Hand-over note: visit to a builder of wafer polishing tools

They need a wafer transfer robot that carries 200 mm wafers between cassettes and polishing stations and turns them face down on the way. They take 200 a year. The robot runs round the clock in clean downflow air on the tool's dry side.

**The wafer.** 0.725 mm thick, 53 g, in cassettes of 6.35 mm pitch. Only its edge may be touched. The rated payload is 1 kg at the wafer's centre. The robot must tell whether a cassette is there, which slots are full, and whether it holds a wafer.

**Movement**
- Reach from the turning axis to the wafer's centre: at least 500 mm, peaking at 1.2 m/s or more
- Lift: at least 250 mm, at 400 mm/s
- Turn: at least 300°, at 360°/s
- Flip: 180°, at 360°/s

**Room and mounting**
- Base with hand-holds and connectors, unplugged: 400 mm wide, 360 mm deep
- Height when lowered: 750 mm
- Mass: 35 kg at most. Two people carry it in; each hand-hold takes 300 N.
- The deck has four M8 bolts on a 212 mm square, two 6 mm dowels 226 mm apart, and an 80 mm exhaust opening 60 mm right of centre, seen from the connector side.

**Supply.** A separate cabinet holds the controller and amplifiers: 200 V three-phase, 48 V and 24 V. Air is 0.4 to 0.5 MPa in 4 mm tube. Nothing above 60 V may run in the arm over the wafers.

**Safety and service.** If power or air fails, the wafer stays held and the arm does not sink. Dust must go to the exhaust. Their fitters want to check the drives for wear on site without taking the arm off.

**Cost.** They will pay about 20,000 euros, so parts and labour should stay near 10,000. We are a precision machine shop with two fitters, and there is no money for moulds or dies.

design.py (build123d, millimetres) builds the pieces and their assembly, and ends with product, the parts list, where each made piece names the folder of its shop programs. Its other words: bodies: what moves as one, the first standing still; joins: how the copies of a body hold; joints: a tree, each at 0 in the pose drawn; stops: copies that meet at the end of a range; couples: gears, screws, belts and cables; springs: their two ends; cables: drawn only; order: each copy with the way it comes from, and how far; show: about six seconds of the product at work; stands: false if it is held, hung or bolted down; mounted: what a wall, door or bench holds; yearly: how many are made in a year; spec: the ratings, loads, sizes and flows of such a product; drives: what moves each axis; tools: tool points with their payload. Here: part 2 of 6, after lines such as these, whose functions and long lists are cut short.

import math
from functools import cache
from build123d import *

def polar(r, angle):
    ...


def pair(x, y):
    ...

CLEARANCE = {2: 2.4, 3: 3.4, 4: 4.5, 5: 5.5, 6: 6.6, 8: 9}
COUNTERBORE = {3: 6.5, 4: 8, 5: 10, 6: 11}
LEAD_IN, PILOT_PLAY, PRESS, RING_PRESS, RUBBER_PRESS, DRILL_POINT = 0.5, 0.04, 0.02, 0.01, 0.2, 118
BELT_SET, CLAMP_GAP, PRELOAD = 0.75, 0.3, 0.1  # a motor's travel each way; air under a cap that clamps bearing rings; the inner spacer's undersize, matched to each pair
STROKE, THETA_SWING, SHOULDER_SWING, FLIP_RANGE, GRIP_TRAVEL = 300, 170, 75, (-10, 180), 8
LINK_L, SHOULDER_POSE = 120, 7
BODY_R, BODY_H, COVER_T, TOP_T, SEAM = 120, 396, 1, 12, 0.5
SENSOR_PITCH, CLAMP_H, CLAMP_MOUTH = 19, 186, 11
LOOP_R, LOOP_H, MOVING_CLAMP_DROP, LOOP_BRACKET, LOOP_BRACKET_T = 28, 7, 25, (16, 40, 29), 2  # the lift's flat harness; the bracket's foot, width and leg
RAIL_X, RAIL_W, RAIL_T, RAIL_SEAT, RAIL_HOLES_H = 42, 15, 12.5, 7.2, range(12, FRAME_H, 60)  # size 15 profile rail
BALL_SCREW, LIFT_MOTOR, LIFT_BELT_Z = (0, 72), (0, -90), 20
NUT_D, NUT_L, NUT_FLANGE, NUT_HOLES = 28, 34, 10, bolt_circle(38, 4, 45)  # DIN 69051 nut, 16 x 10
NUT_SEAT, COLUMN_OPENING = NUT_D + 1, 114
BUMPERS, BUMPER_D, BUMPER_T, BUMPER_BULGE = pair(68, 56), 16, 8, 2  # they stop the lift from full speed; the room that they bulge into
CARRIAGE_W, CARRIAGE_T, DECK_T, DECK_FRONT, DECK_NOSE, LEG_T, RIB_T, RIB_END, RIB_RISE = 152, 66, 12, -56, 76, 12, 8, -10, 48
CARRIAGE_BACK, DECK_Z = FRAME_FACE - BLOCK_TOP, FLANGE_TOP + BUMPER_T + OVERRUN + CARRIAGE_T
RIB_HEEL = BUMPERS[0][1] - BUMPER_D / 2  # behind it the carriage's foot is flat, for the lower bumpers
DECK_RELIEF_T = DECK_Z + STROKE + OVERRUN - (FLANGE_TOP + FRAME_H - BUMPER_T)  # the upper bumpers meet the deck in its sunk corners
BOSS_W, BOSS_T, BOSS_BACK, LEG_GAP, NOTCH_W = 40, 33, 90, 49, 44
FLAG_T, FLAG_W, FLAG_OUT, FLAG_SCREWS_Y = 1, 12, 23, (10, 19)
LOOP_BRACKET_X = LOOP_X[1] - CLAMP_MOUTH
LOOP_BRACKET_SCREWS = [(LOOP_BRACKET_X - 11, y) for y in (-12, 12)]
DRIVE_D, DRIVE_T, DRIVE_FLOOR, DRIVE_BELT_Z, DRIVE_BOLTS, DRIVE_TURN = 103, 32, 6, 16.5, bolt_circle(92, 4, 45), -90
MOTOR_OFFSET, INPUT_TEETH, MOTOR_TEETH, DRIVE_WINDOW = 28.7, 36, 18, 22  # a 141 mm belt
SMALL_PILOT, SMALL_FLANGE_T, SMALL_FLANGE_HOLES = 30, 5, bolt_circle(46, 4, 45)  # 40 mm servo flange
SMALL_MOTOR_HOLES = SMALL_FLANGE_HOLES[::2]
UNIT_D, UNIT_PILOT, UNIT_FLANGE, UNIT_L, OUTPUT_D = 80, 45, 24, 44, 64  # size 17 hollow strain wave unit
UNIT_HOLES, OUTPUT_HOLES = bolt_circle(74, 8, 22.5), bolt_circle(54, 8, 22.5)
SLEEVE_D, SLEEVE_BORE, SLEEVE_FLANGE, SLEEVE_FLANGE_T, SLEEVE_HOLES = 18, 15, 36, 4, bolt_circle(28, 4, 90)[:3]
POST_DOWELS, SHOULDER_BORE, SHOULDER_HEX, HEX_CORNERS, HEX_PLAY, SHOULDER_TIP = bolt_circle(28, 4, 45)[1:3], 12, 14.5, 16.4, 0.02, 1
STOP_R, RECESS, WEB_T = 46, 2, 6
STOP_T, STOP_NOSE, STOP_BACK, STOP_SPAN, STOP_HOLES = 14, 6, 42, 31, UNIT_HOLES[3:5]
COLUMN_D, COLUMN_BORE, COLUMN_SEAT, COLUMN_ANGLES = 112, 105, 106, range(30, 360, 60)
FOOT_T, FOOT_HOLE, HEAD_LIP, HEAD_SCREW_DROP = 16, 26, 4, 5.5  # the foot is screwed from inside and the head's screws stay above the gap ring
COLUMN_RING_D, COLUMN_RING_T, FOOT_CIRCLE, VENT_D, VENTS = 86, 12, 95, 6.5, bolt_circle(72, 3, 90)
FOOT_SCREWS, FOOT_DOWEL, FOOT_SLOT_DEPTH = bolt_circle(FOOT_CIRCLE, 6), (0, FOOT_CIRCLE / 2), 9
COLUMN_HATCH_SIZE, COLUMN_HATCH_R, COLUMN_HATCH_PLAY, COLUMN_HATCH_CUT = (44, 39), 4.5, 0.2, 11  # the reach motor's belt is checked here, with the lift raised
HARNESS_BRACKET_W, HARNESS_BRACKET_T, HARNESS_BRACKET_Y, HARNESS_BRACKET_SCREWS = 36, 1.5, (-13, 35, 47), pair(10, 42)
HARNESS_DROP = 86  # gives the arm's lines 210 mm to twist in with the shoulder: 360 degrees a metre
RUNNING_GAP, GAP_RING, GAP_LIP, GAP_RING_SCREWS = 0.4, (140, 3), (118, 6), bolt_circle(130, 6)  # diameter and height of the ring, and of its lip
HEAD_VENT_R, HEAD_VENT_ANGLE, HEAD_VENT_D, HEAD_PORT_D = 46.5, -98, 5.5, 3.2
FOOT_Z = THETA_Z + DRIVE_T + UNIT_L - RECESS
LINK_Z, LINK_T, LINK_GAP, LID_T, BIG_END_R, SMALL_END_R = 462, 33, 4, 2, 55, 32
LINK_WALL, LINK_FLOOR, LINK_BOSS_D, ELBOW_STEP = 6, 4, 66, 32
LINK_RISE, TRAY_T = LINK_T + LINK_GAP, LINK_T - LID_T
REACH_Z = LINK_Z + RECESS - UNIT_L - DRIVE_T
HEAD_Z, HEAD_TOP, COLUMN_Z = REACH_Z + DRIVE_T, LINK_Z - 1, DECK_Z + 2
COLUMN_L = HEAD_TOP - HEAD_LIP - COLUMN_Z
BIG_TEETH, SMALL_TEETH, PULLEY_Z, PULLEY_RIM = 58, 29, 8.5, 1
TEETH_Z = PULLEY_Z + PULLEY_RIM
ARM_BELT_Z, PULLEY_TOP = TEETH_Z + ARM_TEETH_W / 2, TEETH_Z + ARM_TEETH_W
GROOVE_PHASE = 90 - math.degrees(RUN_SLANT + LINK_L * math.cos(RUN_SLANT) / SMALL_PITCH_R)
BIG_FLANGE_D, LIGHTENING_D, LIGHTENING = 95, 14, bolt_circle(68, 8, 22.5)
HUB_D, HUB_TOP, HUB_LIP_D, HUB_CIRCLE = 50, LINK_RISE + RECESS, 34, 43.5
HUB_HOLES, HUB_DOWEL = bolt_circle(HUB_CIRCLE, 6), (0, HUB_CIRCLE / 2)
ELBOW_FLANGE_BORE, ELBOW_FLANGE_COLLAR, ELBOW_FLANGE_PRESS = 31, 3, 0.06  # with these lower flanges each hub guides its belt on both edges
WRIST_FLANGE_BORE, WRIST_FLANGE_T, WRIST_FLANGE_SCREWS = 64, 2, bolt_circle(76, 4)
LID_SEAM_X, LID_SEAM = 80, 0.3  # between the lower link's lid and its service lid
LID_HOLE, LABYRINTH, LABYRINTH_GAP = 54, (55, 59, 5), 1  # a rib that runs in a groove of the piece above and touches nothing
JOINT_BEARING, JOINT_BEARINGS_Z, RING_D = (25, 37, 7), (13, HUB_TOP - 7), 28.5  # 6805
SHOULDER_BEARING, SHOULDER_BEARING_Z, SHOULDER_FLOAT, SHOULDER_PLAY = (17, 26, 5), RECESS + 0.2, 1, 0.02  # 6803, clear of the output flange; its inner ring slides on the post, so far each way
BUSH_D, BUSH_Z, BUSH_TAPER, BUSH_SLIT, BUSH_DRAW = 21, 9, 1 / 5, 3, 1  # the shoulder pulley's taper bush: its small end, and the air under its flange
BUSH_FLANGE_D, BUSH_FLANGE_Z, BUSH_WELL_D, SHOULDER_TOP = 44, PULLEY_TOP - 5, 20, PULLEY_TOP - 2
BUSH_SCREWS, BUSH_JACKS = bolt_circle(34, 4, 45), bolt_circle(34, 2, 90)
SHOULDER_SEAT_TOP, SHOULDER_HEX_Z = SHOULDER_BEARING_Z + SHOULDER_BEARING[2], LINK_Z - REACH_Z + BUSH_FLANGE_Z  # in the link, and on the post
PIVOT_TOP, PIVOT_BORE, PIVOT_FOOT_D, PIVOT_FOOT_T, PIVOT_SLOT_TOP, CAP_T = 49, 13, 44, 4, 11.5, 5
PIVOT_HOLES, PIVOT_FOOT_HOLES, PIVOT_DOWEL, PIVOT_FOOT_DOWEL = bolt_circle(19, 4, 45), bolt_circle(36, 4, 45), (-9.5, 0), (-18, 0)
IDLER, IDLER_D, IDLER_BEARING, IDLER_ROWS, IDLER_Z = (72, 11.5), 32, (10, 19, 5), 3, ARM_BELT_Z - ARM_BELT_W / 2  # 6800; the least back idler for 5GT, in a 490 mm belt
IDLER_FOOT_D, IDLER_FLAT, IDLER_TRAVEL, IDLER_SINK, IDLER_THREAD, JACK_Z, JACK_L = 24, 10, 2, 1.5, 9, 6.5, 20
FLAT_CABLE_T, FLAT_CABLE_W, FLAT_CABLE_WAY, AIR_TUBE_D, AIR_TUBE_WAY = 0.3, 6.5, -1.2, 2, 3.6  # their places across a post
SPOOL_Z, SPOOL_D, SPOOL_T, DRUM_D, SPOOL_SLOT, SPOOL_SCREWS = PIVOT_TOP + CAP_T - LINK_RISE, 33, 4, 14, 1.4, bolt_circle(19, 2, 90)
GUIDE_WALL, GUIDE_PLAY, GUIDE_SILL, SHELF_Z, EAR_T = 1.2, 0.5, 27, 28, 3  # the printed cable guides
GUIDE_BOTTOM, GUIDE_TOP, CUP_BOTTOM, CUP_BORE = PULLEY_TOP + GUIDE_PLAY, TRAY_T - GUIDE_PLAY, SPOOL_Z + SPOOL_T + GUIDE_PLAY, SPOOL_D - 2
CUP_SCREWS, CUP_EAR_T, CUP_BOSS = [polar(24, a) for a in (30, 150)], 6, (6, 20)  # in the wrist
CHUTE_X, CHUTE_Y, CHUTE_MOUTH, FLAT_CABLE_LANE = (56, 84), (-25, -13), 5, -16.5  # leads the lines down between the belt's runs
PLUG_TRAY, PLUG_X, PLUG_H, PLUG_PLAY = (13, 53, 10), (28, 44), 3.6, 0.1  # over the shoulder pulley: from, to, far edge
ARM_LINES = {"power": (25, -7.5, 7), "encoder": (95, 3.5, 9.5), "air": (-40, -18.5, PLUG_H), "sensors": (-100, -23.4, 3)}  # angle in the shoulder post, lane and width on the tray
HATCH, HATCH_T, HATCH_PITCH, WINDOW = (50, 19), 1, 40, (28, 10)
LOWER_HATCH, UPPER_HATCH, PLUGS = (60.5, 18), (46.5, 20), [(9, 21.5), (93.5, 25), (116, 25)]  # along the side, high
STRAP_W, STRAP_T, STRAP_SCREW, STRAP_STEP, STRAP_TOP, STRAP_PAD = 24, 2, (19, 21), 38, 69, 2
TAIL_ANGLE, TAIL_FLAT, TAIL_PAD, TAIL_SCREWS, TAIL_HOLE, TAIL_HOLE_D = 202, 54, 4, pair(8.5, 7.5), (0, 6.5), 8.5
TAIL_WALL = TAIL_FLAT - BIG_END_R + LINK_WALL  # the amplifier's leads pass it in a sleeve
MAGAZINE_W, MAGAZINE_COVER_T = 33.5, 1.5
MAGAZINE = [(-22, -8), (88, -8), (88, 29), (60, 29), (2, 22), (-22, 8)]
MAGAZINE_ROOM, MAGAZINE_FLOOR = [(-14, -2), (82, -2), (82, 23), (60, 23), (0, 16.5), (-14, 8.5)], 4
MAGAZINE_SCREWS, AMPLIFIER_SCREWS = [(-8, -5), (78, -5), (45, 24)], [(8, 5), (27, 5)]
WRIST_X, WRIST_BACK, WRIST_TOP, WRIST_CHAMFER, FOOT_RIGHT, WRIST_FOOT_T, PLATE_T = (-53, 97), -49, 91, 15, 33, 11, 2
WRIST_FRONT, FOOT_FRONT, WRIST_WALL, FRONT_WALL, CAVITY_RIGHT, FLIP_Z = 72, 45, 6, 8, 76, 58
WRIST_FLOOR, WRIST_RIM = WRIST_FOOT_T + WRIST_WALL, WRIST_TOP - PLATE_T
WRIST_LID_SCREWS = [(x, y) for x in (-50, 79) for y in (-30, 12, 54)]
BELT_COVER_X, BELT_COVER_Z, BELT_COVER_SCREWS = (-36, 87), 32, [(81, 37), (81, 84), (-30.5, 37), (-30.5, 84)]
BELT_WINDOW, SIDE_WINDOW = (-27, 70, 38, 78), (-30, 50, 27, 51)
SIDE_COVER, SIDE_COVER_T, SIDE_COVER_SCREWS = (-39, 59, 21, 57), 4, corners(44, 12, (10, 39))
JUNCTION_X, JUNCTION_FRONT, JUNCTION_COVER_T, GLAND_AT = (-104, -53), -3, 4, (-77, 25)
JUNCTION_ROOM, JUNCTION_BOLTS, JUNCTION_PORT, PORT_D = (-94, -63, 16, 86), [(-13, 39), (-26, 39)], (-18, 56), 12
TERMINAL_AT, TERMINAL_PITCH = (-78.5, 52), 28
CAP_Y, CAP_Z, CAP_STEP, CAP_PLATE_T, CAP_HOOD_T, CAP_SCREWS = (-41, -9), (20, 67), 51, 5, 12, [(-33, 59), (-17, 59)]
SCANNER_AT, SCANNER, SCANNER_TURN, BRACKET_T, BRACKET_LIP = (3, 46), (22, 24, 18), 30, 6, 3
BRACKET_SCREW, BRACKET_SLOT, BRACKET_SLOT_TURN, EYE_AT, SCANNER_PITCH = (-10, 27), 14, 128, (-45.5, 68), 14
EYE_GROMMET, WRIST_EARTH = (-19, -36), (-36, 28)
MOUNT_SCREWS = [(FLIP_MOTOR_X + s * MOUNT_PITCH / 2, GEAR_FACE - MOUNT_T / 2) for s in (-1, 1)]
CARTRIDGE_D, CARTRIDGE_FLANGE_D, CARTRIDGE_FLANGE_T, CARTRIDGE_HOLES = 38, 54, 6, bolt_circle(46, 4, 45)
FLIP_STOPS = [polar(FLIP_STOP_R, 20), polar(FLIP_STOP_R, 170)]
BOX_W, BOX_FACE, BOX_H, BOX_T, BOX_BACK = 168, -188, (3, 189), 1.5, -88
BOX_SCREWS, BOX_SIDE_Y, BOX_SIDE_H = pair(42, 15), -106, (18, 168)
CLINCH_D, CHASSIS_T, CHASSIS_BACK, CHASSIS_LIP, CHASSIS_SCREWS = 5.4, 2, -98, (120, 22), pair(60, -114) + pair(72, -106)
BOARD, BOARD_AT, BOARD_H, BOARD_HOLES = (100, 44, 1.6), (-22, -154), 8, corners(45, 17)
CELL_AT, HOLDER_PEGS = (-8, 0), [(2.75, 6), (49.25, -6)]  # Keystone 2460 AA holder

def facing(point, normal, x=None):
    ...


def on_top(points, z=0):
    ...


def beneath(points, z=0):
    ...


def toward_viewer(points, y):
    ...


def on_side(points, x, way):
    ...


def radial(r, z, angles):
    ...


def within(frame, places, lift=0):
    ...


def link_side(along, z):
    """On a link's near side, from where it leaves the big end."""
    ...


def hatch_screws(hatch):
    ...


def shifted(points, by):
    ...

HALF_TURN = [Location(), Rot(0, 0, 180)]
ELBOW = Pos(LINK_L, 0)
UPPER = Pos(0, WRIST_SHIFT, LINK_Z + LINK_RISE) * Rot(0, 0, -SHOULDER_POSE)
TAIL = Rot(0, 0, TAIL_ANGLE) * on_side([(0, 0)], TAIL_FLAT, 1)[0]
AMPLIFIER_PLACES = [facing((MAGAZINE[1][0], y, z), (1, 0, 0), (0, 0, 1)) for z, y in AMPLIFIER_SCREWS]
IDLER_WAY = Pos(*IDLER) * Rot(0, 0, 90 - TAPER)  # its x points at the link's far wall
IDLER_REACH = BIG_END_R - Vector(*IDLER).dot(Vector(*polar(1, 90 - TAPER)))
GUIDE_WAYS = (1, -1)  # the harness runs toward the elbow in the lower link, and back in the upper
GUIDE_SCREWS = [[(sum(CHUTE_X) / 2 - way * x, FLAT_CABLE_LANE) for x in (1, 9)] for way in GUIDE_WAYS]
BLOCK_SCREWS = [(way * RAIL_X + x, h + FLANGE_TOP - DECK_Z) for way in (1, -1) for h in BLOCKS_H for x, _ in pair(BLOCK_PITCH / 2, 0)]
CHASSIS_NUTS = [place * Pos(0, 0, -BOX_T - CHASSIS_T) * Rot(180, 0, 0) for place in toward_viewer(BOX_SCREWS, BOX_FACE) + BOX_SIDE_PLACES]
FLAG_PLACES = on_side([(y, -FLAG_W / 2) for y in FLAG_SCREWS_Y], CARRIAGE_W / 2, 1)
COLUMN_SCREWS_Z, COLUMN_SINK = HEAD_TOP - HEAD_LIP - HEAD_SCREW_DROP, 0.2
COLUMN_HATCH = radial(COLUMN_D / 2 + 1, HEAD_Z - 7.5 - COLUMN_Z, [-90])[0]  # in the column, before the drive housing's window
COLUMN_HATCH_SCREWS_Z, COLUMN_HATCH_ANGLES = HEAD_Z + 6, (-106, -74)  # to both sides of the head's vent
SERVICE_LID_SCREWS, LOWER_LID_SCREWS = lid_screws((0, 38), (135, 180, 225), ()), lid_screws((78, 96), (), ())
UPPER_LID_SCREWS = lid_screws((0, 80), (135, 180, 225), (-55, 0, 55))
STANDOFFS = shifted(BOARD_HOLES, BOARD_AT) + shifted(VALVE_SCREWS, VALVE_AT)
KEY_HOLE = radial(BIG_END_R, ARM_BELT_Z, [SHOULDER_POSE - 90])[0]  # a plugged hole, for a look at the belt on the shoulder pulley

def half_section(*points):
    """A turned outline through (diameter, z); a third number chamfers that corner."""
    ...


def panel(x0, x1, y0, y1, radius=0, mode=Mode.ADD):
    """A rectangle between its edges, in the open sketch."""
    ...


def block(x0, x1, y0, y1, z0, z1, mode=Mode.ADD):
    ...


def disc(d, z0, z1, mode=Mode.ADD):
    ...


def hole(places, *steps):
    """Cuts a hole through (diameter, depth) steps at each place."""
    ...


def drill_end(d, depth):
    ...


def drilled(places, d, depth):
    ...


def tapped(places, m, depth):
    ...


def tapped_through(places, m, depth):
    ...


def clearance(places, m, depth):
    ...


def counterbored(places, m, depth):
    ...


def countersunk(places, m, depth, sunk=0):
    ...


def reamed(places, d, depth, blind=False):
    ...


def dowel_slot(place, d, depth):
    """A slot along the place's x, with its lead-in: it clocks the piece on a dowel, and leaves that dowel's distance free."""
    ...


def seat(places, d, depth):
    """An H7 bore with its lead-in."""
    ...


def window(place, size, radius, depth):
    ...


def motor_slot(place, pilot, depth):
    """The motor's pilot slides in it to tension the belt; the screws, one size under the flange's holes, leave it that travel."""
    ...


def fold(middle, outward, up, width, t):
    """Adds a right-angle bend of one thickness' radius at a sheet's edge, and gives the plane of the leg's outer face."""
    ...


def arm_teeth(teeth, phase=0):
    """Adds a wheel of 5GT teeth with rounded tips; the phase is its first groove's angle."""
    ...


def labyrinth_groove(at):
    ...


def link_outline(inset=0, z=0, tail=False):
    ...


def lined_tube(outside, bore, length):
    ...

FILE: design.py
@cache
def make_chassis():
    """The floor of the connector box, with the lip and cheeks that the box is screwed to."""
    half, front, bend = BOX_W / 2 - BOX_T - 2 * CHASSIS_T, BOX_FACE + BOX_T + 2 * CHASSIS_T, 2 * CHASSIS_T
    length, knee, top = CHASSIS_BACK - front, CHASSIS_LIP[1] - bend, BOX_SIDE_H[1] + 8 - bend
    with BuildPart() as chassis:
        with BuildSketch():
            panel(-half, half, front, CHASSIS_BACK)
            Circle(BODY_R + 3.5, mode=Mode.SUBTRACT)
        extrude(amount=CHASSIS_T)
        with BuildSketch(fold((0, front, 0), (0, -1, 0), (0, 0, 1), CHASSIS_LIP[0], CHASSIS_T)):
            panel(-CHASSIS_LIP[0] / 2, CHASSIS_LIP[0] / 2, 0, knee)
        extrude(amount=CHASSIS_T)
        for way in (1, -1):
            with BuildSketch(fold((way * half, front + length / 2, 0), (way, 0, 0), (0, 0, 1), length, CHASSIS_T)):
                cheek = [(-length / 2, 0), (length / 2, 0), (length / 2, knee), (25 - length / 2, top), (-length / 2, top)]
                Polygon(*[(way * x, y) for x, y in cheek][::way], align=None)
            extrude(amount=CHASSIS_T)
        clearance(on_top(CHASSIS_SCREWS, CHASSIS_T), 4, CHASSIS_T)
        drilled(on_top(STANDOFFS, CHASSIS_T), 4.2, CHASSIS_T)
        drilled(CHASSIS_NUTS, CLINCH_D, CHASSIS_T)
    return chassis.part


@cache
def make_junction_board():
    with BuildPart() as board:
        with BuildSketch():
            Rectangle(*BOARD[:2])
        extrude(amount=BOARD[2])
        drilled(on_top(BOARD_HOLES, BOARD[2]), 3.2, BOARD[2])
        drilled(on_top(shifted(HOLDER_PEGS, CELL_AT), BOARD[2]), 2.64, BOARD[2])
    return board.part


# ================================================================ carriage, rotary drives and column
@cache
def make_carriage():
    half, leg = CARRIAGE_W / 2, CARRIAGE_BACK - LEG_T
    with BuildPart() as carriage:
        with BuildSketch():
            Polygon((-half, CARRIAGE_BACK), (-half, RIB_END), *pair(-DECK_NOSE / 2, DECK_FRONT), (half, RIB_END), (half, CARRIAGE_BACK), align=None)
            with Locations((0, DECK_FRONT)):
                SlotCenterToCenter(-2 * DECK_FRONT, NOTCH_W, rotation=90, mode=Mode.SUBTRACT)
        extrude(amount=-DECK_T)
        with BuildSketch(Plane.XY.offset(-DECK_T)):
            panel(-half, half, RIB_END, CARRIAGE_BACK)
            panel(RIB_T - half, half - RIB_T, DECK_FRONT, leg, 8.5, Mode.SUBTRACT)
            panel(-LEG_GAP / 2, LEG_GAP / 2, 0, CARRIAGE_BACK, mode=Mode.SUBTRACT)
        extrude(amount=DECK_T - CARRIAGE_T)
        with BuildSketch(Plane.YZ):
            Polygon((RIB_END, -CARRIAGE_T), (RIB_HEEL, -CARRIAGE_T), (RIB_END, RIB_RISE - CARRIAGE_T), align=None)
        extrude(amount=half, both=True, mode=Mode.SUBTRACT)
        with BuildSketch() as boss:
            panel(-RAIL_X, RAIL_X, leg, CARRIAGE_BACK)
            panel(-BOSS_W / 2, BOSS_W / 2, leg, BOSS_BACK)
            fillet(boss.vertices().filter_by(lambda v: abs(v.X) < RAIL_X - 1 and v.Y > leg), 4.5)
        extrude(amount=-BOSS_T)
        with BuildSketch():
            (x, y), room = BUMPERS[0], BUMPER_D / 2 + BUMPER_BULGE
            panel(x - room, half + room, y - room, CARRIAGE_BACK + room, room)
            mirror(about=Plane.YZ)
        extrude(amount=-DECK_RELIEF_T, mode=Mode.SUBTRACT)
        seat([Location()], DRIVE_D, RECESS)
        tapped_through(on_top(DRIVE_BOLTS, -RECESS), 4, DECK_T - RECESS)
        seat(beneath([BALL_SCREW], -BOSS_T), NUT_SEAT, BOSS_T)
        tapped(beneath(shifted(NUT_HOLES, BALL_SCREW), -BOSS_T), 5, 12)
        clearance(toward_viewer(BLOCK_SCREWS, leg), 4, LEG_T)
        tapped(FLAG_PLACES, 3, 7)
        clearance(on_top(LOOP_BRACKET_SCREWS), 3, DECK_T)
    return carriage.part


@cache
def make_limit_flag():
    foot = FLAG_SCREWS_Y[1] + 5
    with BuildPart() as flag:
        block(0, FLAG_T, 1.5 * FLAG_T, foot, -FLAG_W, 0)
        with BuildSketch(fold((0, 1.5 * FLAG_T, -FLAG_W / 2), (0, -1, 0), (1, 0, 0), FLAG_W, FLAG_T)):
            panel(-FLAG_W / 2, FLAG_W / 2, 0, FLAG_OUT - 2 * FLAG_T)
        extrude(amount=FLAG_T)
        clearance(within(Pos(FLAG_T - CARRIAGE_W / 2, 0), FLAG_PLACES), 3, FLAG_T)
    return flag.part


@cache
def make_loop_bracket():
    """Hangs under the deck, and carries the clamp of the flat harness's moving end."""
    (foot, wide, leg), t = LOOP_BRACKET, LOOP_BRACKET_T
    with BuildPart() as bracket:
        block(-foot, -2 * t, -wide / 2, wide / 2, -t, 0)
        with BuildSketch(fold((-2 * t, 0, 0), (1, 0, 0), (0, 0, -1), wide, t)):
            panel(-wide / 2, wide / 2, 0, leg - 2 * t)
        extrude(amount=t)
        tapped_through(on_top(shifted(LOOP_BRACKET_SCREWS, (-LOOP_BRACKET_X, 0))), 3, t)
        tapped_through(on_side(pair(SENSOR_PITCH / 2, DECK_T - MOVING_CLAMP_DROP), 0, 1), 3, t)
    return bracket.part


@cache
def make_harness_bracket():
    """Hangs under the reach drive, and holds the top of the harness's slack turns on the column's axis."""
    (front, web, back), half, t = HARNESS_BRACKET_Y, HARNESS_BRACKET_W / 2, HARNESS_BRACKET_T
    with BuildPart() as bracket:
        block(-half, half, web - t, web, 2 * t - HARNESS_DROP, -2 * t)
        with BuildSketch(fold((0, web - t, -2 * t), (0, 0, 1), (0, 1, 0), 2 * half, t)):
            panel(-half, half, 0, back - web - t)
        extrude(amount=t)
        with BuildSketch(fold((0, web, 2 * t - HARNESS_DROP), (0, 0, -1), (0, -1, 0), 2 * half, t)):
            panel(-half, half, 0, web - front - 2 * t)
        extrude(amount=t)
        clearance(on_top(HARNESS_BRACKET_SCREWS), 3, t)
        drilled(beneath([(0, 0)], -HARNESS_DROP), SLEEVE_BORE, t)
    return bracket.part


@cache
def make_drive_housing():
    """Carries a strain wave unit above, its servo below and their belt between; the same for theta and reach."""
    outside, motor, room = DRIVE_D - PILOT_PLAY, (MOTOR_OFFSET, 0), 12
    lean = math.degrees(math.acos((UNIT_PILOT / 2 - 0.5 - room) / MOTOR_OFFSET))
    with BuildPart() as housing:
        revolve(half_section((SLEEVE_D, 0), (outside, 0, LEAD_IN), (outside, DRIVE_T, LEAD_IN), (UNIT_PILOT, DRIVE_T, LEAD_IN),
                             (UNIT_PILOT, DRIVE_FLOOR), (SLEEVE_D, DRIVE_FLOOR, LEAD_IN)), Axis.Z)
        with BuildSketch(Plane.XY.offset(DRIVE_FLOOR)):
            with Locations(motor):
                Circle(room)
            Polygon(polar(UNIT_PILOT / 2 - 0.5, -lean), *shifted([polar(room, -lean), polar(room, lean)], motor), polar(UNIT_PILOT / 2 - 0.5, lean), align=None)
            panel(MOTOR_OFFSET, DRIVE_D, -DRIVE_WINDOW / 2, DRIVE_WINDOW / 2)  # the belt is hooked over the motor's pulley, and plucked, through here
        extrude(amount=DRIVE_T, mode=Mode.SUBTRACT)
        motor_slot(beneath([motor])[0], SMALL_PILOT, 3)
        drilled(beneath([motor]), 21, DRIVE_FLOOR)
        tapped_through(beneath(shifted(SMALL_MOTOR_HOLES[1:], motor)), 3, DRIVE_FLOOR)
        tapped(beneath(shifted(SMALL_MOTOR_HOLES[:1], motor)), 3, 7)
        clearance(beneath(SLEEVE_HOLES), 4, DRIVE_FLOOR)
        reamed(beneath(POST_DOWELS), 4, DRIVE_FLOOR)
        tapped(within(Rot(0, 0, -DRIVE_TURN), beneath(HARNESS_BRACKET_SCREWS)), 3, 8)
        clearance(on_top(DRIVE_BOLTS, DRIVE_T), 4, DRIVE_T)
        tapped(on_top(UNIT_HOLES, DRIVE_T), 3, 8)
    return housing.part


@cache
def make_theta_stop():
    """Sits on two of the theta unit's screws; the column's lug meets its nose 2.5 degrees beyond the range."""
    with BuildPart() as stop:
        with BuildSketch() as outline:
            Circle(STOP_BACK)
            Polygon((0, 0), *[polar(2 * STOP_BACK, 180 + way * STOP_SPAN) for way in (-1, 1)], align=None, mode=Mode.INTERSECT)
            panel(-STOP_R - 4, 0, -STOP_NOSE / 2, STOP_NOSE / 2)
            Circle(OUTPUT_D / 2 + 0.5, mode=Mode.SUBTRACT)
            fillet(outline.vertices().filter_by(lambda v: abs(v.Y) < STOP_NOSE and v.X > -STOP_R), 2.2)
        extrude(amount=STOP_T)
        clearance(on_top(STOP_HOLES, STOP_T), 3, STOP_T)
    return stop.part


def flanged_tube(bore, *top):
    """A tube that stands on the drive housing's floor, through the unit's hollow shaft."""
    outside, face = SLEEVE_D - PILOT_PLAY, DRIVE_FLOOR + SLEEVE_FLANGE_T
    revolve(half_section((bore, 0, 0.3), (outside, 0, 0.3), (outside, DRIVE_FLOOR), (SLEEVE_FLANGE, DRIVE_FLOOR), (SLEEVE_FLANGE, face, 0.3), (outside, face), *top), Axis.Z)
    tapped_through(on_top(SLEEVE_HOLES, face), 4, SLEEVE_FLANGE_T)


@cache
def make_cable_sleeve():
    top = DRIVE_T + UNIT_L + WEB_T
    with BuildPart() as sleeve:
        flanged_tube(SLEEVE_BORE, (SLEEVE_D - PILOT_PLAY, top, 0.3), (SLEEVE_BORE, top, 0.3))
    return sleeve.part


@cache
def make_shoulder_post():
    """Holds the shoulder pulley still on the column: the reach torque goes through the taper bush's grip, and two dowels."""
    step, top, journal = LINK_Z - REACH_Z + SHOULDER_BEARING_Z - SHOULDER_FLOAT, LINK_Z - REACH_Z + SHOULDER_TOP, SHOULDER_BEARING[0] - SHOULDER_PLAY
    with BuildPart() as post:
        flanged_tube(SHOULDER_BORE, (SLEEVE_D - PILOT_PLAY, step), (journal, step), (journal, SHOULDER_HEX_Z - LEAD_IN), (HEX_CORNERS, SHOULDER_HEX_Z),
                     (HEX_CORNERS, top, SHOULDER_TIP), (SHOULDER_BORE, top, LEAD_IN))
        with BuildSketch(Plane.XY.offset(SHOULDER_HEX_Z)):
            Circle(SLEEVE_D)
            RegularPolygon((SHOULDER_HEX - HEX_PLAY) / 2, 6, major_radius=False, rotation=-DRIVE_TURN, mode=Mode.SUBTRACT)
        extrude(amount=PULLEY_TOP, mode=Mode.SUBTRACT)
        reamed(on_top(POST_DOWELS, DRIVE_FLOOR + SLEEVE_FLANGE_T), 4 - PRESS, SLEEVE_FLANGE_T)
    return post.part


@cache
def make_column_foot():
    outside = COLUMN_SEAT - PILOT_PLAY
    with BuildPart() as foot:
        revolve(half_section((OUTPUT_D, 0, LEAD_IN), (outside, 0, LEAD_IN), (outside, FOOT_T, LEAD_IN), (UNIT_D, FOOT_T, LEAD_IN), (UNIT_D, RECESS + WEB_T),
                             (FOOT_HOLE, RECESS + WEB_T, 1), (FOOT_HOLE, RECESS), (OUTPUT_D, RECESS)), Axis.Z)
        clearance(on_top(OUTPUT_HOLES, RECESS + WEB_T), 3, WEB_T)
        reamed(beneath([(0, -STOP_R)]), 6 - PRESS, 9, blind=True)
        counterbored(beneath(FOOT_SCREWS), 4, FOOT_T)
        dowel_slot(Pos(*FOOT_DOWEL, FOOT_T) * Rot(0, 0, 90), 4, FOOT_SLOT_DEPTH)
        drilled(beneath(VENTS), VENT_D, RECESS + WEB_T)
    return foot.part


@cache
def make_column():
    """Stands on the foot by a ring inside it."""
    foot, head = FOOT_Z + FOOT_T - COLUMN_Z, HEAD_Z - COLUMN_Z - 1
    ring = foot + COLUMN_RING_T
    with BuildPart() as column:
        revolve(half_section((COLUMN_SEAT, 0, LEAD_IN), (COLUMN_D, 0, LEAD_IN), (COLUMN_D, COLUMN_L, LEAD_IN), (COLUMN_SEAT, COLUMN_L, LEAD_IN),
                             (COLUMN_SEAT, head), (COLUMN_BORE, head), (COLUMN_BORE, ring), (COLUMN_RING_D, ring, LEAD_IN), (COLUMN_RING_D, foot, LEAD_IN), (COLUMN_SEAT, foot)), Axis.Z)
        tapped_through(beneath(FOOT_SCREWS, foot), 4, COLUMN_RING_T)
        reamed(beneath([FOOT_DOWEL], foot), 4 - PRESS, COLUMN_RING_T)
        countersunk(radial(COLUMN_D / 2, COLUMN_SCREWS_Z - COLUMN_Z, COLUMN_ANGLES), 3, 4, COLUMN_SINK)
        window(COLUMN_HATCH, COLUMN_HATCH_SIZE, COLUMN_HATCH_R, COLUMN_HATCH_CUT)
    return column.part


@cache
def make_column_cover():
    """Closes the column's opening; it is screwed to the head, and lies flush to pass the gap ring."""
    wide, high = (size - 2 * COLUMN_HATCH_PLAY for size in COLUMN_HATCH_SIZE)
    with BuildPart() as cover:
        with BuildSketch(Plane(COLUMN_HATCH)):
            RectangleRounded(wide, high, COLUMN_HATCH_R - COLUMN_HATCH_PLAY)
        extrude(amount=-COLUMN_HATCH_CUT)
        disc(COLUMN_D, 0, COLUMN_L, Mode.INTERSECT)
        disc(COLUMN_SEAT - PILOT_PLAY, 0, COLUMN_L, Mode.SUBTRACT)
        countersunk(radial(COLUMN_D / 2, COLUMN_HATCH_SCREWS_Z - COLUMN_Z, COLUMN_HATCH_ANGLES), 3, 4, COLUMN_SINK)
    return cover.part


@cache
def make_column_head():
    """Runs clear of the reach unit's output flange; two holes vent the room under that gap into the column, by the drive housing's window."""
    top, spigot, cup, bore = HEAD_TOP - HEAD_Z, COLUMN_SEAT - PILOT_PLAY, UNIT_FLANGE + 4.5, OUTPUT_D + 2 * RUNNING_GAP
    port = (UNIT_FLANGE + cup) / 2
    with BuildPart() as head:
        revolve(half_section((UNIT_D, 0, LEAD_IN), (spigot, 0, LEAD_IN), (spigot, top - HEAD_LIP), (COLUMN_D, top - HEAD_LIP, 0.3), (COLUMN_D, top, 1),
                             (bore, top, LEAD_IN), (bore, cup, LEAD_IN), (UNIT_D, cup)), Axis.Z)
        hole(beneath([polar(HEAD_VENT_R, HEAD_VENT_ANGLE)]), (HEAD_VENT_D, 0), *drill_end(HEAD_VENT_D, port + HEAD_PORT_D))
        drilled(radial(COLUMN_SEAT / 2, port, [HEAD_VENT_ANGLE]), HEAD_PORT_D, (COLUMN_SEAT - UNIT_D) / 2 + 1)
        tapped(beneath(DRIVE_BOLTS), 4, 10)
        reamed(on_top([(-STOP_R, 0)], top), 5 - PRESS, 9, blind=True)
        tapped(radial(COLUMN_SEAT / 2, COLUMN_SCREWS_Z - HEAD_Z, COLUMN_ANGLES), 3, 8)
        tapped(radial(COLUMN_SEAT / 2, COLUMN_HATCH_SCREWS_Z - HEAD_Z, COLUMN_HATCH_ANGLES), 3, 8)
    return head.part


# ================================================================ arm
def link_fittings(pivot, hatch, lid, guide):
    """What both links have: a seat for the joint post, the idler's slot and jack screw, the belt hatch and the threads of lid and cable guide."""
    seat([pivot * Pos(0, 0, LINK_FLOOR)], JOINT_BEARING[0], RECESS)
    countersunk(within(pivot, beneath(PIVOT_FOOT_HOLES)), 3, LINK_FLOOR)
    reamed(within(pivot, beneath([PIVOT_FOOT_DOWEL])), 3, LINK_FLOOR)
    for width, depth in ((COUNTERBORE[5], IDLER_SINK), (CLEARANCE[5], LINK_FLOOR)):
        with BuildSketch(Plane(IDLER_WAY)) as slot:
            SlotCenterToCenter(2 * IDLER_TRAVEL, width)
        extrude(slot.sketch, depth, mode=Mode.SUBTRACT)
    tapped_through(within(IDLER_WAY, on_side([(0, JACK_Z)], IDLER_REACH, 1)), 4, LINK_WALL)
    window(link_side(*hatch), WINDOW, 3.5, LINK_WALL)
    tapped_through(hatch_screws(hatch), 4, LINK_WALL)
    tapped_through(beneath(guide), 3, LINK_FLOOR)
    tapped(on_top(lid, TRAY_T), 3, 7)


@cache
def make_lower_link():
    with BuildPart() as link:
        extrude(link_outline(tail=True), TRAY_T)
        extrude(link_outline(LINK_WALL, LINK_FLOOR), TRAY_T, mode=Mode.SUBTRACT)
        disc(LINK_BOSS_D, LINK_FLOOR, RECESS + WEB_T)
        seat(beneath([(0, 0)]), OUTPUT_D, RECESS)
        seat(beneath([(0, 0)], RECESS), SHOULDER_BEARING[1] - RING_PRESS, SHOULDER_SEAT_TOP - RECESS)
        disc(SHOULDER_BEARING[1] - 3, 0, TRAY_T, Mode.SUBTRACT)
        countersunk(on_top(OUTPUT_HOLES, RECESS + WEB_T), 3, WEB_T)
        with BuildSketch():
            SlotArc(Edge.make_circle(STOP_R, start_angle=179 - SHOULDER_SWING, end_angle=181 + SHOULDER_SWING), 6)
        extrude(amount=2.5, mode=Mode.SUBTRACT)
        link_fittings(ELBOW * HALF_TURN[1], LOWER_HATCH, SERVICE_LID_SCREWS + LOWER_LID_SCREWS, GUIDE_SCREWS[0])
        tapped_through([link_side(*STRAP_SCREW)], 5, LINK_WALL)
        tapped_through(within(TAIL, on_top(TAIL_SCREWS)), 4, LINK_WALL + 0.5)
        hole(within(TAIL, on_top([TAIL_HOLE])), (TAIL_HOLE_D, 0), *drill_end(TAIL_HOLE_D, TAIL_WALL + 0.5))
        tapped_through([KEY_HOLE], 5, LINK_WALL + 1)
    return link.part


@cache
def make_upper_link():
    with BuildPart() as link:
        extrude(link_outline(), TRAY_T)
        extrude(link_outline(LINK_WALL, RECESS + WEB_T), TRAY_T, mode=Mode.SUBTRACT)
        with BuildSketch(Plane.XY.offset(LINK_FLOOR)) as well:
            add(link_outline(LINK_WALL))
            panel(LINK_L - ELBOW_STEP, 2 * LINK_L, -BIG_END_R, BIG_END_R, mode=Mode.SUBTRACT)
            fillet(well.vertices().group_by(Axis.X)[-1], 6.5)
        extrude(amount=TRAY_T, mode=Mode.SUBTRACT)
        seat(beneath([(LINK_L, 0)]), HUB_D, RECESS)
        drilled(beneath([(LINK_L, 0)]), HUB_LIP_D, TRAY_T)
        labyrinth_groove((LINK_L, 0))
        countersunk(within(ELBOW, on_top(HUB_HOLES, RECESS + WEB_T)), 3, WEB_T)
        reamed(within(ELBOW, beneath([HUB_DOWEL], RECESS)), 3, WEB_T)
        link_fittings(Location(), UPPER_HATCH, UPPER_LID_SCREWS, GUIDE_SCREWS[1])
        tapped_through([link_side(*p) for p in PLUGS], 4, LINK_WALL + 0.3)
    return link.part

def link_lid(x0, x1, pivots, screws, tail=False):
    with BuildPart() as lid:
        extrude(link_outline(tail=tail), LID_T)
        block(x0, x1, -BIG_END_R - 1, BIG_END_R + 1, 0, LID_T, Mode.INTERSECT)
        for pivot in pivots:
            drilled(on_top([pivot], LID_T), LID_HOLE + 0.2, LID_T)
        clearance(on_top(screws, LID_T), 3, LID_T)
    return lid.part


@cache
def make_service_lid():
    """With the arm swung out it comes off by itself, and lays the arm's plugs open."""
    return link_lid(-LINK_L, LID_SEAM_X - LID_SEAM, [], SERVICE_LID_SCREWS, True)


@cache
def make_lower_lid():
    return link_lid(LID_SEAM_X, 2 * LINK_L, [(LINK_L, 0)], LOWER_LID_SCREWS)


@cache
def make_upper_lid():
    return link_lid(-LINK_L, 2 * LINK_L, [(0, 0)], UPPER_LID_SCREWS)


@cache
def make_labyrinth_ring():
    """Bonded into a lid, round the hub; the fan draws air inward through its gaps."""
    (inside, outside, high), bore = LABYRINTH, HUB_D + LABYRINTH_GAP
    with BuildPart() as ring:
        revolve(half_section((bore, -LID_T), (LID_HOLE, -LID_T, 0.3), (LID_HOLE, 0), (outside, 0), (outside, high), (inside, high), (inside, LINK_GAP / 2), (bore, LINK_GAP / 2)), Axis.Z)
    return ring.part


def chute(way, screws):
    """The lines come in over its sill, and leave by a mouth at the link's floor."""
    (x0, x1), (y0, y1), (sill, mouth), wall = CHUTE_X, CHUTE_Y, CHUTE_X[::way], GUIDE_WALL
    block(x0, x1, y0 - wall, y1 + wall, LINK_FLOOR, GUIDE_TOP)
    block(x0 + wall, x1 - wall, y0, y1, LINK_FLOOR, GUIDE_TOP, Mode.SUBTRACT)
    block(sill - wall, sill + wall, y0, y1, GUIDE_SILL, GUIDE_TOP, Mode.SUBTRACT)
    block(mouth - wall, mouth + wall, y0, y1, LINK_FLOOR, LINK_FLOOR + CHUTE_MOUTH, Mode.SUBTRACT)
    block(*sorted((sill, screws[0][0] + way * 3.5)), 2 * FLAT_CABLE_LANE - y1, y1, LINK_FLOOR, LINK_FLOOR + EAR_T)
    clearance(on_top(screws, LINK_FLOOR + EAR_T), 3, EAR_T)


@cache
def make_lower_cable_guide():
    """A tray over the shoulder pulley, with a cradle of its own width for each plug, and the chute."""
    (start, end, far), (near, side), wall = PLUG_TRAY, CHUTE_Y, GUIDE_WALL
    back, front = PLUG_X[0] - PLUG_PLAY, PLUG_X[1] + PLUG_PLAY
    with BuildPart() as guide:
        for grow, low, mode in ((wall, GUIDE_BOTTOM, Mode.ADD), (0, GUIDE_SILL, Mode.SUBTRACT)):
            with BuildSketch(Plane.XY.offset(low)):
                panel(start, end + grow, near - grow, far + grow)
                panel(start, CHUTE_X[0], near - grow, side + grow)
            extrude(amount=GUIDE_TOP - low, mode=mode)
        block(back - wall, front + wall, near, far, GUIDE_SILL, GUIDE_TOP)
        for _, lane, wide in ARM_LINES.values():
            lead = max(wide - 2, 3) if wide != PLUG_H else AIR_TUBE_D
            for x0, x1, half in ((back, front, wide / 2 + PLUG_PLAY), (back - wall, front + wall, lead / 2 + PLUG_PLAY)):
                block(x0, x1, lane - half, lane + half, GUIDE_SILL, GUIDE_TOP, Mode.SUBTRACT)
        chute(GUIDE_WAYS[0], GUIDE_SCREWS[0])
        block(CHUTE_X[0], CHUTE_X[0] + wall, near, near + 4, LINK_FLOOR, LINK_FLOOR + CHUTE_MOUTH, Mode.SUBTRACT)  # the sensors' cable turns back here, to the amplifier
    return guide.part


@cache
def make_upper_cable_guide():
    """The elbow's cup, which nests in the link's end: the flat cables open against its skirt and the tube against its rim. A tongue leads both to the chute."""
    (near, far), start, rim = CHUTE_Y, CHUTE_X[1], 2 * (SMALL_END_R - LINK_WALL) - GUIDE_PLAY
    with BuildPart() as guide:
        block(start, LINK_L, near - GUIDE_WALL, far + GUIDE_WALL, GUIDE_BOTTOM, GUIDE_TOP)
        with Locations(ELBOW):
            disc(rim, GUIDE_BOTTOM, GUIDE_TOP)
            disc(SPOOL_D, CUP_BOTTOM, GUIDE_BOTTOM)
            disc(rim - 2 * GUIDE_WALL, SHELF_Z, GUIDE_TOP, Mode.SUBTRACT)
            disc(CUP_BORE, CUP_BOTTOM, GUIDE_TOP, Mode.SUBTRACT)
        block(start, LINK_L, near, far, SHELF_Z, GUIDE_TOP, Mode.SUBTRACT)
        block(start, LINK_L + FLAT_CABLE_W, 2 * FLAT_CABLE_LANE - far, far, GUIDE_SILL, SHELF_Z, Mode.SUBTRACT)  # the flat cables are folded over the skirt, and lie sunk under the tube
        chute(GUIDE_WAYS[1], GUIDE_SCREWS[1])
    return guide.part


@cache
def make_wrist_cable_guide():
    """The wrist pivot's cup; the flat cables leave it by a slit, which holds their outer end."""
    wide, out = CUP_BOSS
    with BuildPart() as guide:
        with BuildSketch(Plane.XY.offset(WRIST_FLOOR)):
            for at in CUP_SCREWS:
                SlotCenterPoint(Vector(*at) / 2, at, 7)
        extrude(amount=CUP_EAR_T)
        disc(SPOOL_D + 2 * GUIDE_PLAY, WRIST_FLOOR, CUP_BOTTOM, Mode.SUBTRACT)
        disc(SPOOL_D, CUP_BOTTOM, SHELF_Z)
        block(-wide / 2, wide / 2, 0, out, CUP_BOTTOM, GUIDE_TOP)
        disc(CUP_BORE, CUP_BOTTOM, GUIDE_TOP, Mode.SUBTRACT)
        block(-SPOOL_SLOT / 2, SPOOL_SLOT / 2, 0, out, CUP_BOTTOM, SHELF_Z, Mode.SUBTRACT)
        clearance(on_top(CUP_SCREWS, WRIST_FLOOR + CUP_EAR_T), 3, CUP_EAR_T)
    return guide.part


@cache
def make_cable_spool():
    """Stands over a post's cap screws; a slot and a notch in its drum hold the inner ends of the flat cables and of the tube."""
    floor, (head, high) = SPOOL_Z + SPOOL_T, HEADS["ISO4762"][3]
    with BuildPart() as spool:
        revolve(half_section((PIVOT_BORE - 1, SPOOL_Z), (SPOOL_D, SPOOL_Z), (SPOOL_D, floor), (DRUM_D, floor), (DRUM_D, GUIDE_TOP), (PIVOT_BORE - 1, GUIDE_TOP)), Axis.Z)
        with BuildSketch(Plane.XY.offset(SPOOL_Z)):
            for at in PIVOT_HOLES[:2]:
                SlotCenterPoint((0, 0), at, head + GUIDE_PLAY)
        extrude(amount=high + 0.1, mode=Mode.SUBTRACT)
        for way, wide, low in ((FLAT_CABLE_WAY, SPOOL_SLOT, floor), (AIR_TUBE_WAY, AIR_TUBE_D, SHELF_Z)):
            block(0, DRUM_D, way - wide / 2, way + wide / 2, low, GUIDE_TOP, Mode.SUBTRACT)
        countersunk(on_top(SPOOL_SCREWS, floor), 2, SPOOL_T)
    return spool.part


@cache
def make_belt_hatch():
    with BuildPart() as hatch:
        with BuildSketch():
            RectangleRounded(*HATCH, 2)
        extrude(amount=HATCH_T)
        clearance(on_top(pair(HATCH_PITCH / 2, 0), HATCH_T), 4, HATCH_T)
    return hatch.part


def bush_d(z):
    return BUSH_D + (z - BUSH_Z) * BUSH_TAPER


@cache
def make_shoulder_pulley():
    """Four screws draw it up the taper bush, so that no force goes down the post."""
    well, floor = BUSH_FLANGE_D + 1, BUSH_FLANGE_Z - BUSH_DRAW
    with BuildPart() as pulley:
        disc(BIG_FLANGE_D, PULLEY_Z, TEETH_Z)
        arm_teeth(BIG_TEETH)
        revolve(half_section((0, PULLEY_Z), (bush_d(PULLEY_Z), PULLEY_Z), (bush_d(floor), floor), (well, floor), (well, PULLEY_TOP), (0, PULLEY_TOP)), Axis.Z, mode=Mode.SUBTRACT)
        tapped_through(on_top(BUSH_SCREWS, floor), 4, floor - PULLEY_Z)
        drilled(on_top(LIGHTENING, PULLEY_TOP), LIGHTENING_D, PULLEY_TOP - PULLEY_Z)
    return pulley.part


@cache
def make_taper_bush():
    """Slides onto the post, whose hexagon clocks it and sets its height. With its screws at 1.8 N m it holds 45 N m without play; two of them, in its own threads, push the pulley off."""
    bore, thick = SHOULDER_BEARING[0], PULLEY_TOP - BUSH_FLANGE_Z
    with BuildPart() as bush:
        revolve(half_section((bore, BUSH_Z, LEAD_IN), (BUSH_D, BUSH_Z), (bush_d(BUSH_FLANGE_Z), BUSH_FLANGE_Z), (BUSH_FLANGE_D, BUSH_FLANGE_Z), (BUSH_FLANGE_D, PULLEY_TOP),
                             (BUSH_WELL_D, PULLEY_TOP, LEAD_IN), (BUSH_WELL_D, SHOULDER_TOP), (0, SHOULDER_TOP), (0, BUSH_FLANGE_Z), (bore, BUSH_FLANGE_Z)), Axis.Z)
        hexagon(SHOULDER_HEX, BUSH_FLANGE_Z, SHOULDER_TOP, Mode.SUBTRACT)
        countersunk(on_top(BUSH_SCREWS, PULLEY_TOP), 4, thick)
        tapped_through(on_top(BUSH_JACKS, PULLEY_TOP), 4, thick)
        block(0, BUSH_FLANGE_D, -BUSH_SLIT / 2, BUSH_SLIT / 2, BUSH_Z, PULLEY_TOP, Mode.SUBTRACT)
    return bush.part


def joint_hub(teeth, phase, *flange):
    """A toothed hub round two bearings, which the next link or the wrist is dowelled and screwed onto."""
    revolve(half_section((0, PULLEY_TOP), *flange, (HUB_D - PILOT_PLAY, HUB_TOP, LEAD_IN), (0, HUB_TOP)), Axis.Z)
    arm_teeth(teeth, phase)
    seat([Pos(0, 0, HUB_TOP)], JOINT_BEARING[1] - RING_PRESS, HUB_TOP - JOINT_BEARINGS_Z[0])
    disc(HUB_LIP_D, TEETH_Z, HUB_TOP, Mode.SUBTRACT)
    tapped(on_top(HUB_HOLES, HUB_TOP), 3, 7.5)
    reamed(on_top([HUB_DOWEL], HUB_TOP), 3 - PRESS, 5, blind=True)


@cache
def make_elbow_hub():
    with BuildPart() as hub:
        joint_hub(SMALL_TEETH, GROOVE_PHASE, (HUB_D - PILOT_PLAY, PULLEY_TOP))
    return hub.part


@cache
def make_wrist_hub():
    rim = PULLEY_TOP + PULLEY_RIM
    with BuildPart() as hub:
        joint_hub(BIG_TEETH, 0, (BIG_FLANGE_D, PULLEY_TOP), (BIG_FLANGE_D, rim), (HUB_D - PILOT_PLAY, rim))
        drilled(on_top(LIGHTENING, rim), LIGHTENING_D, rim - TEETH_Z)
        tapped(beneath(WRIST_FLANGE_SCREWS, TEETH_Z), 3, 7)
    return hub.part


@cache
def make_elbow_flange():
    """Pressed into the elbow hub from below, once its teeth are cut."""
    collar, top = HUB_LIP_D + ELBOW_FLANGE_PRESS, TEETH_Z + ELBOW_FLANGE_COLLAR
    with BuildPart() as flange:
        revolve(half_section((ELBOW_FLANGE_BORE, PULLEY_Z), (HUB_D, PULLEY_Z), (HUB_D, TEETH_Z, 0.3), (collar, TEETH_Z), (collar, top, LEAD_IN), (ELBOW_FLANGE_BORE, top)), Axis.Z)
    return flange.part


@cache
def make_wrist_flange():
    with BuildPart() as flange:
        disc(BIG_FLANGE_D, 0, WRIST_FLANGE_T)
        disc(WRIST_FLANGE_BORE, 0, WRIST_FLANGE_T, Mode.SUBTRACT)
        countersunk(on_top(WRIST_FLANGE_SCREWS, WRIST_FLANGE_T), 3, WRIST_FLANGE_T)
    return flange.part


@cache
def make_joint_post():
    """The hollow post of the elbow and of the wrist pivot; the harness enters by the slot in its foot."""
    journal, low, foot, top = JOINT_BEARING[0] - RING_PRESS, LINK_FLOOR - RECESS + 0.2, LINK_FLOOR + PIVOT_FOOT_T, PIVOT_TOP - CLAMP_GAP
    with BuildPart() as post:
        revolve(half_section((PIVOT_BORE, low), (journal - PILOT_PLAY, low, LEAD_IN), (journal - PILOT_PLAY, LINK_FLOOR), (PIVOT_FOOT_D, LINK_FLOOR), (PIVOT_FOOT_D, foot, 0.3), (RING_D, foot),
                             (RING_D, JOINT_BEARINGS_Z[0]), (journal, JOINT_BEARINGS_Z[0]), (journal, top, LEAD_IN), (PIVOT_BORE, top, LEAD_IN)), Axis.Z)
        block(0, PIVOT_FOOT_D, -PIVOT_BORE / 2, PIVOT_BORE / 2, low, PIVOT_SLOT_TOP, Mode.SUBTRACT)
        tapped_through(beneath(PIVOT_FOOT_HOLES, LINK_FLOOR), 3, PIVOT_FOOT_T)
        tapped(on_top(PIVOT_HOLES, top), 3, 8.5)
        reamed(beneath([PIVOT_FOOT_DOWEL], LINK_FLOOR), 3 - PRESS, PIVOT_FOOT_T)
        reamed(on_top([PIVOT_DOWEL], top), 3 - PRESS, 5, blind=True)
    return post.part


@cache
def make_joint_spacer():
    return lined_tube(JOINT_BEARING[1] - 0.1, HUB_LIP_D, JOINT_BEARINGS_Z[1] - JOINT_BEARINGS_Z[0] - JOINT_BEARING[2])


@cache
def make_post_spacer():
    return lined_tube(RING_D, JOINT_BEARING[0] + 0.1, JOINT_BEARINGS_Z[1] - JOINT_BEARINGS_Z[0] - JOINT_BEARING[2] - PRELOAD)


def post_cap(*outside):
    """Goes over a joint post and its dowel, and preloads its bearings; heights count from the next link's underside."""
    bore, seat_z = JOINT_BEARING[0] + 0.02, PIVOT_TOP - LINK_RISE
    revolve(half_section((bore, RECESS, 0.3), (RING_D, RECESS), *outside, (PIVOT_BORE, seat_z + CAP_T, LEAD_IN), (PIVOT_BORE, seat_z), (bore, seat_z)), Axis.Z)
    clearance(on_top(PIVOT_HOLES, seat_z + CAP_T), 3, CAP_T)
    reamed(on_top([PIVOT_DOWEL], seat_z + CAP_T), 3, CAP_T)
    tapped_through(on_top(SPOOL_SCREWS, seat_z + CAP_T), 2, CAP_T)


@cache
def make_elbow_pulley():
    well = SPOOL_D + 2 * GUIDE_PLAY
    with BuildPart() as pulley:
        arm_teeth(SMALL_TEETH, GROOVE_PHASE - 180)
        disc(well, TEETH_Z, PULLEY_TOP, Mode.SUBTRACT)
        chamfer(pulley.faces().sort_by(Axis.Z)[-1].inner_wires()[0].edges(), LEAD_IN)
        post_cap((RING_D, PULLEY_Z), (HUB_D, PULLEY_Z), (HUB_D, TEETH_Z), (well + 2, TEETH_Z), (well + 2, PIVOT_TOP - LINK_RISE + CAP_T))
    return pulley.part


@cache
def make_post_cap():
    with BuildPart() as cap:
        post_cap((RING_D, PIVOT_TOP - LINK_RISE + CAP_T, LEAD_IN))
    return cap.part


@cache
def make_idler_pin():
    """A jack screw in the link's wall pushes on its flat to tension the belt, and a screw from below locks it: both from outside, with the arm closed."""
    top, shoulder, journal = IDLER_Z + IDLER_ROWS * IDLER_BEARING[2], IDLER_BEARING[0] + 2.5, IDLER_BEARING[0] + 0.008  # m5
    with BuildPart() as pin:
        revolve(half_section((0, LINK_FLOOR), (IDLER_FOOT_D, LINK_FLOOR, 0.3), (IDLER_FOOT_D, IDLER_Z - 1, 0.3), (shoulder, IDLER_Z - 1), (shoulder, IDLER_Z), (journal, IDLER_Z), (journal, top, LEAD_IN), (0, top)), Axis.Z)
        block(IDLER_FLAT, IDLER_FOOT_D, -IDLER_FOOT_D, IDLER_FOOT_D, LINK_FLOOR, IDLER_Z, Mode.SUBTRACT)
        tapped(beneath([(0, 0)], LINK_FLOOR), 5, IDLER_THREAD)
    return pin.part


@cache
def make_idler_roller():
    """Gives the belt's back one smooth face over the three bearings."""
    bore, lip, wide = IDLER_BEARING[1] - RING_PRESS, IDLER_BEARING[1] - 2, IDLER_ROWS * IDLER_BEARING[2]
    with BuildPart() as roller:
        revolve(half_section((bore, -LEAD_IN, 0.3), (IDLER_D, -LEAD_IN, 0.3), (IDLER_D, wide + 1, 0.3), (lip, wide + 1), (lip, wide), (bore, wide)), Axis.Z)
    return roller.part


STRAP_FEET = [Rot(0, 0, SHOULDER_POSE) * link_side(*STRAP_SCREW) * Pos(0, 0, STRAP_PAD), Pos(0, 0, -LINK_Z) * UPPER * hatch_screws(UPPER_HATCH)[1] * Pos(0, 0, HATCH_T)]


@cache
def make_shipping_strap():
    """Locks one link to the other in transport; for work it is swung up about its upper screw."""
    lower, upper = (Plane(place) for place in STRAP_FEET)
    start = Vector(lower.origin.X, lower.origin.Y, STRAP_STEP) - lower.z_dir * STRAP_T
    end = Vector(upper.origin.X, upper.origin.Y, STRAP_STEP) + upper.z_dir * 2 * STRAP_T
    step = [start - lower.x_dir * STRAP_W / 2, start + lower.x_dir * STRAP_W / 2, end + upper.x_dir * STRAP_W / 2, end - upper.x_dir * STRAP_W / 2]
    with BuildPart() as strap:
        with BuildSketch(Plane.XY.offset(STRAP_STEP)):
            Polygon(*[(p.X, p.Y) for p in step], align=None)
        extrude(amount=STRAP_T)
        with BuildSketch(fold(start + (0, 0, STRAP_T), lower.z_dir, (0, 0, -1), STRAP_W, STRAP_T)):
            panel(-STRAP_W / 2, STRAP_W / 2, 0, STRAP_STEP - STRAP_T - 1)
        extrude(amount=STRAP_T)
        with BuildSketch(fold(end, -upper.z_dir, (0, 0, 1), STRAP_W, STRAP_T)) as tab:
            panel(-STRAP_W / 2, STRAP_W / 2, 0, STRAP_TOP - STRAP_STEP - 2 * STRAP_T)
            fillet(tab.vertices().group_by(Axis.Y)[-1], 7)
        extrude(amount=STRAP_T)
        clearance([STRAP_FEET[0] * Pos(0, 0, STRAP_T)], 5, STRAP_T)
        clearance([STRAP_FEET[1] * Pos(0, 0, STRAP_T)], 4, STRAP_T)
    return strap.part


@cache
def make_cord_magazine():
    """The black housing on the lower link's tail; it holds the amplifier of the wrist's sensors."""
    with BuildPart() as magazine:
        with BuildSketch():
            Polygon(*MAGAZINE, align=None)
        extrude(amount=MAGAZINE_W)
        with BuildSketch(Plane.XY.offset(MAGAZINE_FLOOR)) as room:
            Polygon(*MAGAZINE_ROOM, align=None)
            fillet(room.vertices(), 4.5)
        extrude(amount=MAGAZINE_W, mode=Mode.SUBTRACT)
        with BuildSketch():
            Polygon(*MAGAZINE, align=None)
            panel(-13, 13, 1, 15, mode=Mode.INTERSECT)
        extrude(amount=-TAIL_PAD)
        clearance(on_top(TAIL_SCREWS, MAGAZINE_FLOOR), 4, MAGAZINE_FLOOR + TAIL_PAD)
        drilled(on_top([TAIL_HOLE], MAGAZINE_FLOOR), TAIL_HOLE_D, MAGAZINE_FLOOR + TAIL_PAD)
        tapped(on_top(MAGAZINE_SCREWS, MAGAZINE_W), 3, 6)
        clearance(AMPLIFIER_PLACES, 3, 6)
    return magazine.part


@cache
def make_magazine_cover():
    with BuildPart() as cover:
        with BuildSketch():
            Polygon(*MAGAZINE, align=None)
        extrude(amount=MAGAZINE_COVER_T)
        clearance(on_top(MAGAZINE_SCREWS, MAGAZINE_COVER_T), 3, MAGAZINE_COVER_T)
    return cover.part


# ================================================================ wrist
def wrist_outline(x0, x1, z0, z1):
    """The wrist seen from behind, with its chamfered corner, in the open sketch."""
    panel(x0, x1, z0, z1)
    with Locations((WRIST_X[1], WRIST_TOP)):
        Rectangle(WRIST_CHAMFER * math.sqrt(2), 4 * WRIST_CHAMFER, rotation=45, mode=Mode.SUBTRACT)


@cache
def make_wrist_housing():
    left, right = WRIST_X
    front = [facing((x, WRIST_FRONT, FLIP_Z + z), (0, 1, 0)) for x, z in [(0, 0), *CARTRIDGE_HOLES, *FLIP_STOPS]]
    with BuildPart() as housing:
        with BuildSketch(Plane.XZ.offset(-WRIST_BACK)):
            wrist_outline(left, right, WRIST_FOOT_T, WRIST_RIM)
        extrude(amount=WRIST_BACK - WRIST_FRONT)
        block(left, FOOT_RIGHT, WRIST_BACK, FOOT_FRONT, 0, WRIST_FOOT_T)
        with BuildSketch(Plane.XY.offset(WRIST_FLOOR)):
            panel(left + WRIST_WALL, CAVITY_RIGHT, WRIST_BACK + WRIST_WALL, WRIST_FRONT - FRONT_WALL, 8.5)
        extrude(amount=WRIST_TOP, mode=Mode.SUBTRACT)
        with BuildSketch(Plane.XZ.offset(-WRIST_BACK)):
            panel(*BELT_WINDOW, 6.5)
        extrude(amount=-WRIST_WALL - 1, mode=Mode.SUBTRACT)
        with BuildSketch(Plane.YZ.offset(right)):
            panel(*SIDE_WINDOW, 6.5)
        extrude(amount=CAVITY_RIGHT - right - 1, mode=Mode.SUBTRACT)
        seat(beneath([(0, 0)]), HUB_D, RECESS)
        disc(HUB_LIP_D, 0, WRIST_FLOOR, Mode.SUBTRACT)
        clearance(on_top(HUB_HOLES, WRIST_FLOOR), 3, WRIST_FLOOR)
        reamed(beneath([HUB_DOWEL], RECESS), 3, WRIST_FLOOR - RECESS)
        labyrinth_groove((0, 0))
        tapped(on_top(MOUNT_SCREWS[:1], WRIST_FLOOR), 4, 9)
        tapped(on_top([WRIST_EARTH], WRIST_FLOOR), 4, 10)
        tapped(on_top(CUP_SCREWS, WRIST_FLOOR), 3, 7)
        tapped_through(on_top(MOUNT_SCREWS[1:], WRIST_FLOOR), 4, WRIST_WALL)
        tapped(on_top(WRIST_LID_SCREWS, WRIST_RIM), 3, 7)
        seat(front[:1], CARTRIDGE_D, FRONT_WALL)
        tapped_through(front[1:5], 3, FRONT_WALL)
        reamed(front[5:], 5 - PRESS, FRONT_WALL)
        tapped(toward_viewer(BELT_COVER_SCREWS[:2], WRIST_BACK), 3, 7)
        tapped_through(toward_viewer(BELT_COVER_SCREWS[2:], WRIST_BACK), 3, WRIST_WALL)
        tapped(on_side(SIDE_COVER_SCREWS, right, 1), 3, 7)
        clearance(on_side(JUNCTION_BOLTS, left, -1), 4, WRIST_WALL)
        drilled(on_side([JUNCTION_PORT], left, -1), PORT_D, WRIST_WALL)
    return housing.part


@cache
def make_wrist_lid():
    with BuildPart() as lid:
        block(WRIST_X[0], WRIST_X[1] - WRIST_CHAMFER + 1, WRIST_BACK, WRIST_FRONT, 0, PLATE_T)
        clearance(on_top(WRIST_LID_SCREWS, PLATE_T), 3, PLATE_T)
        drilled(on_top([EYE_GROMMET], PLATE_T), 6, PLATE_T)
    return lid.part


@cache
def make_belt_cover():
    with BuildPart() as cover:
        with BuildSketch():
            wrist_outline(*BELT_COVER_X, BELT_COVER_Z, WRIST_TOP)
        extrude(amount=PLATE_T)
        clearance(on_top(BELT_COVER_SCREWS, PLATE_T), 3, PLATE_T)
        drilled(on_top(shifted([BRACKET_SCREW], SCANNER_AT), PLATE_T), 4.2, PLATE_T)
        drilled(on_top([SCANNER_AT], PLATE_T), 5.5, PLATE_T)
    return cover.part


@cache
def make_side_cover():
    with BuildPart() as cover:
        with BuildSketch():
            panel(*SIDE_COVER, 2)
        extrude(amount=SIDE_COVER_T)
        countersunk(on_top(SIDE_COVER_SCREWS, SIDE_COVER_T), 3, SIDE_COVER_T)
    return cover.part


JUNCTION_BACK = WRIST_BACK - PLATE_T + JUNCTION_COVER_T
TERMINAL_SCREWS = [(TERMINAL_AT[0], TERMINAL_AT[1] + way * TERMINAL_PITCH / 2) for way in (1, -1)]
CAP_PORT = (sum(CAP_Y) / 2, (CAP_Z[0] + CAP_STEP) / 2)
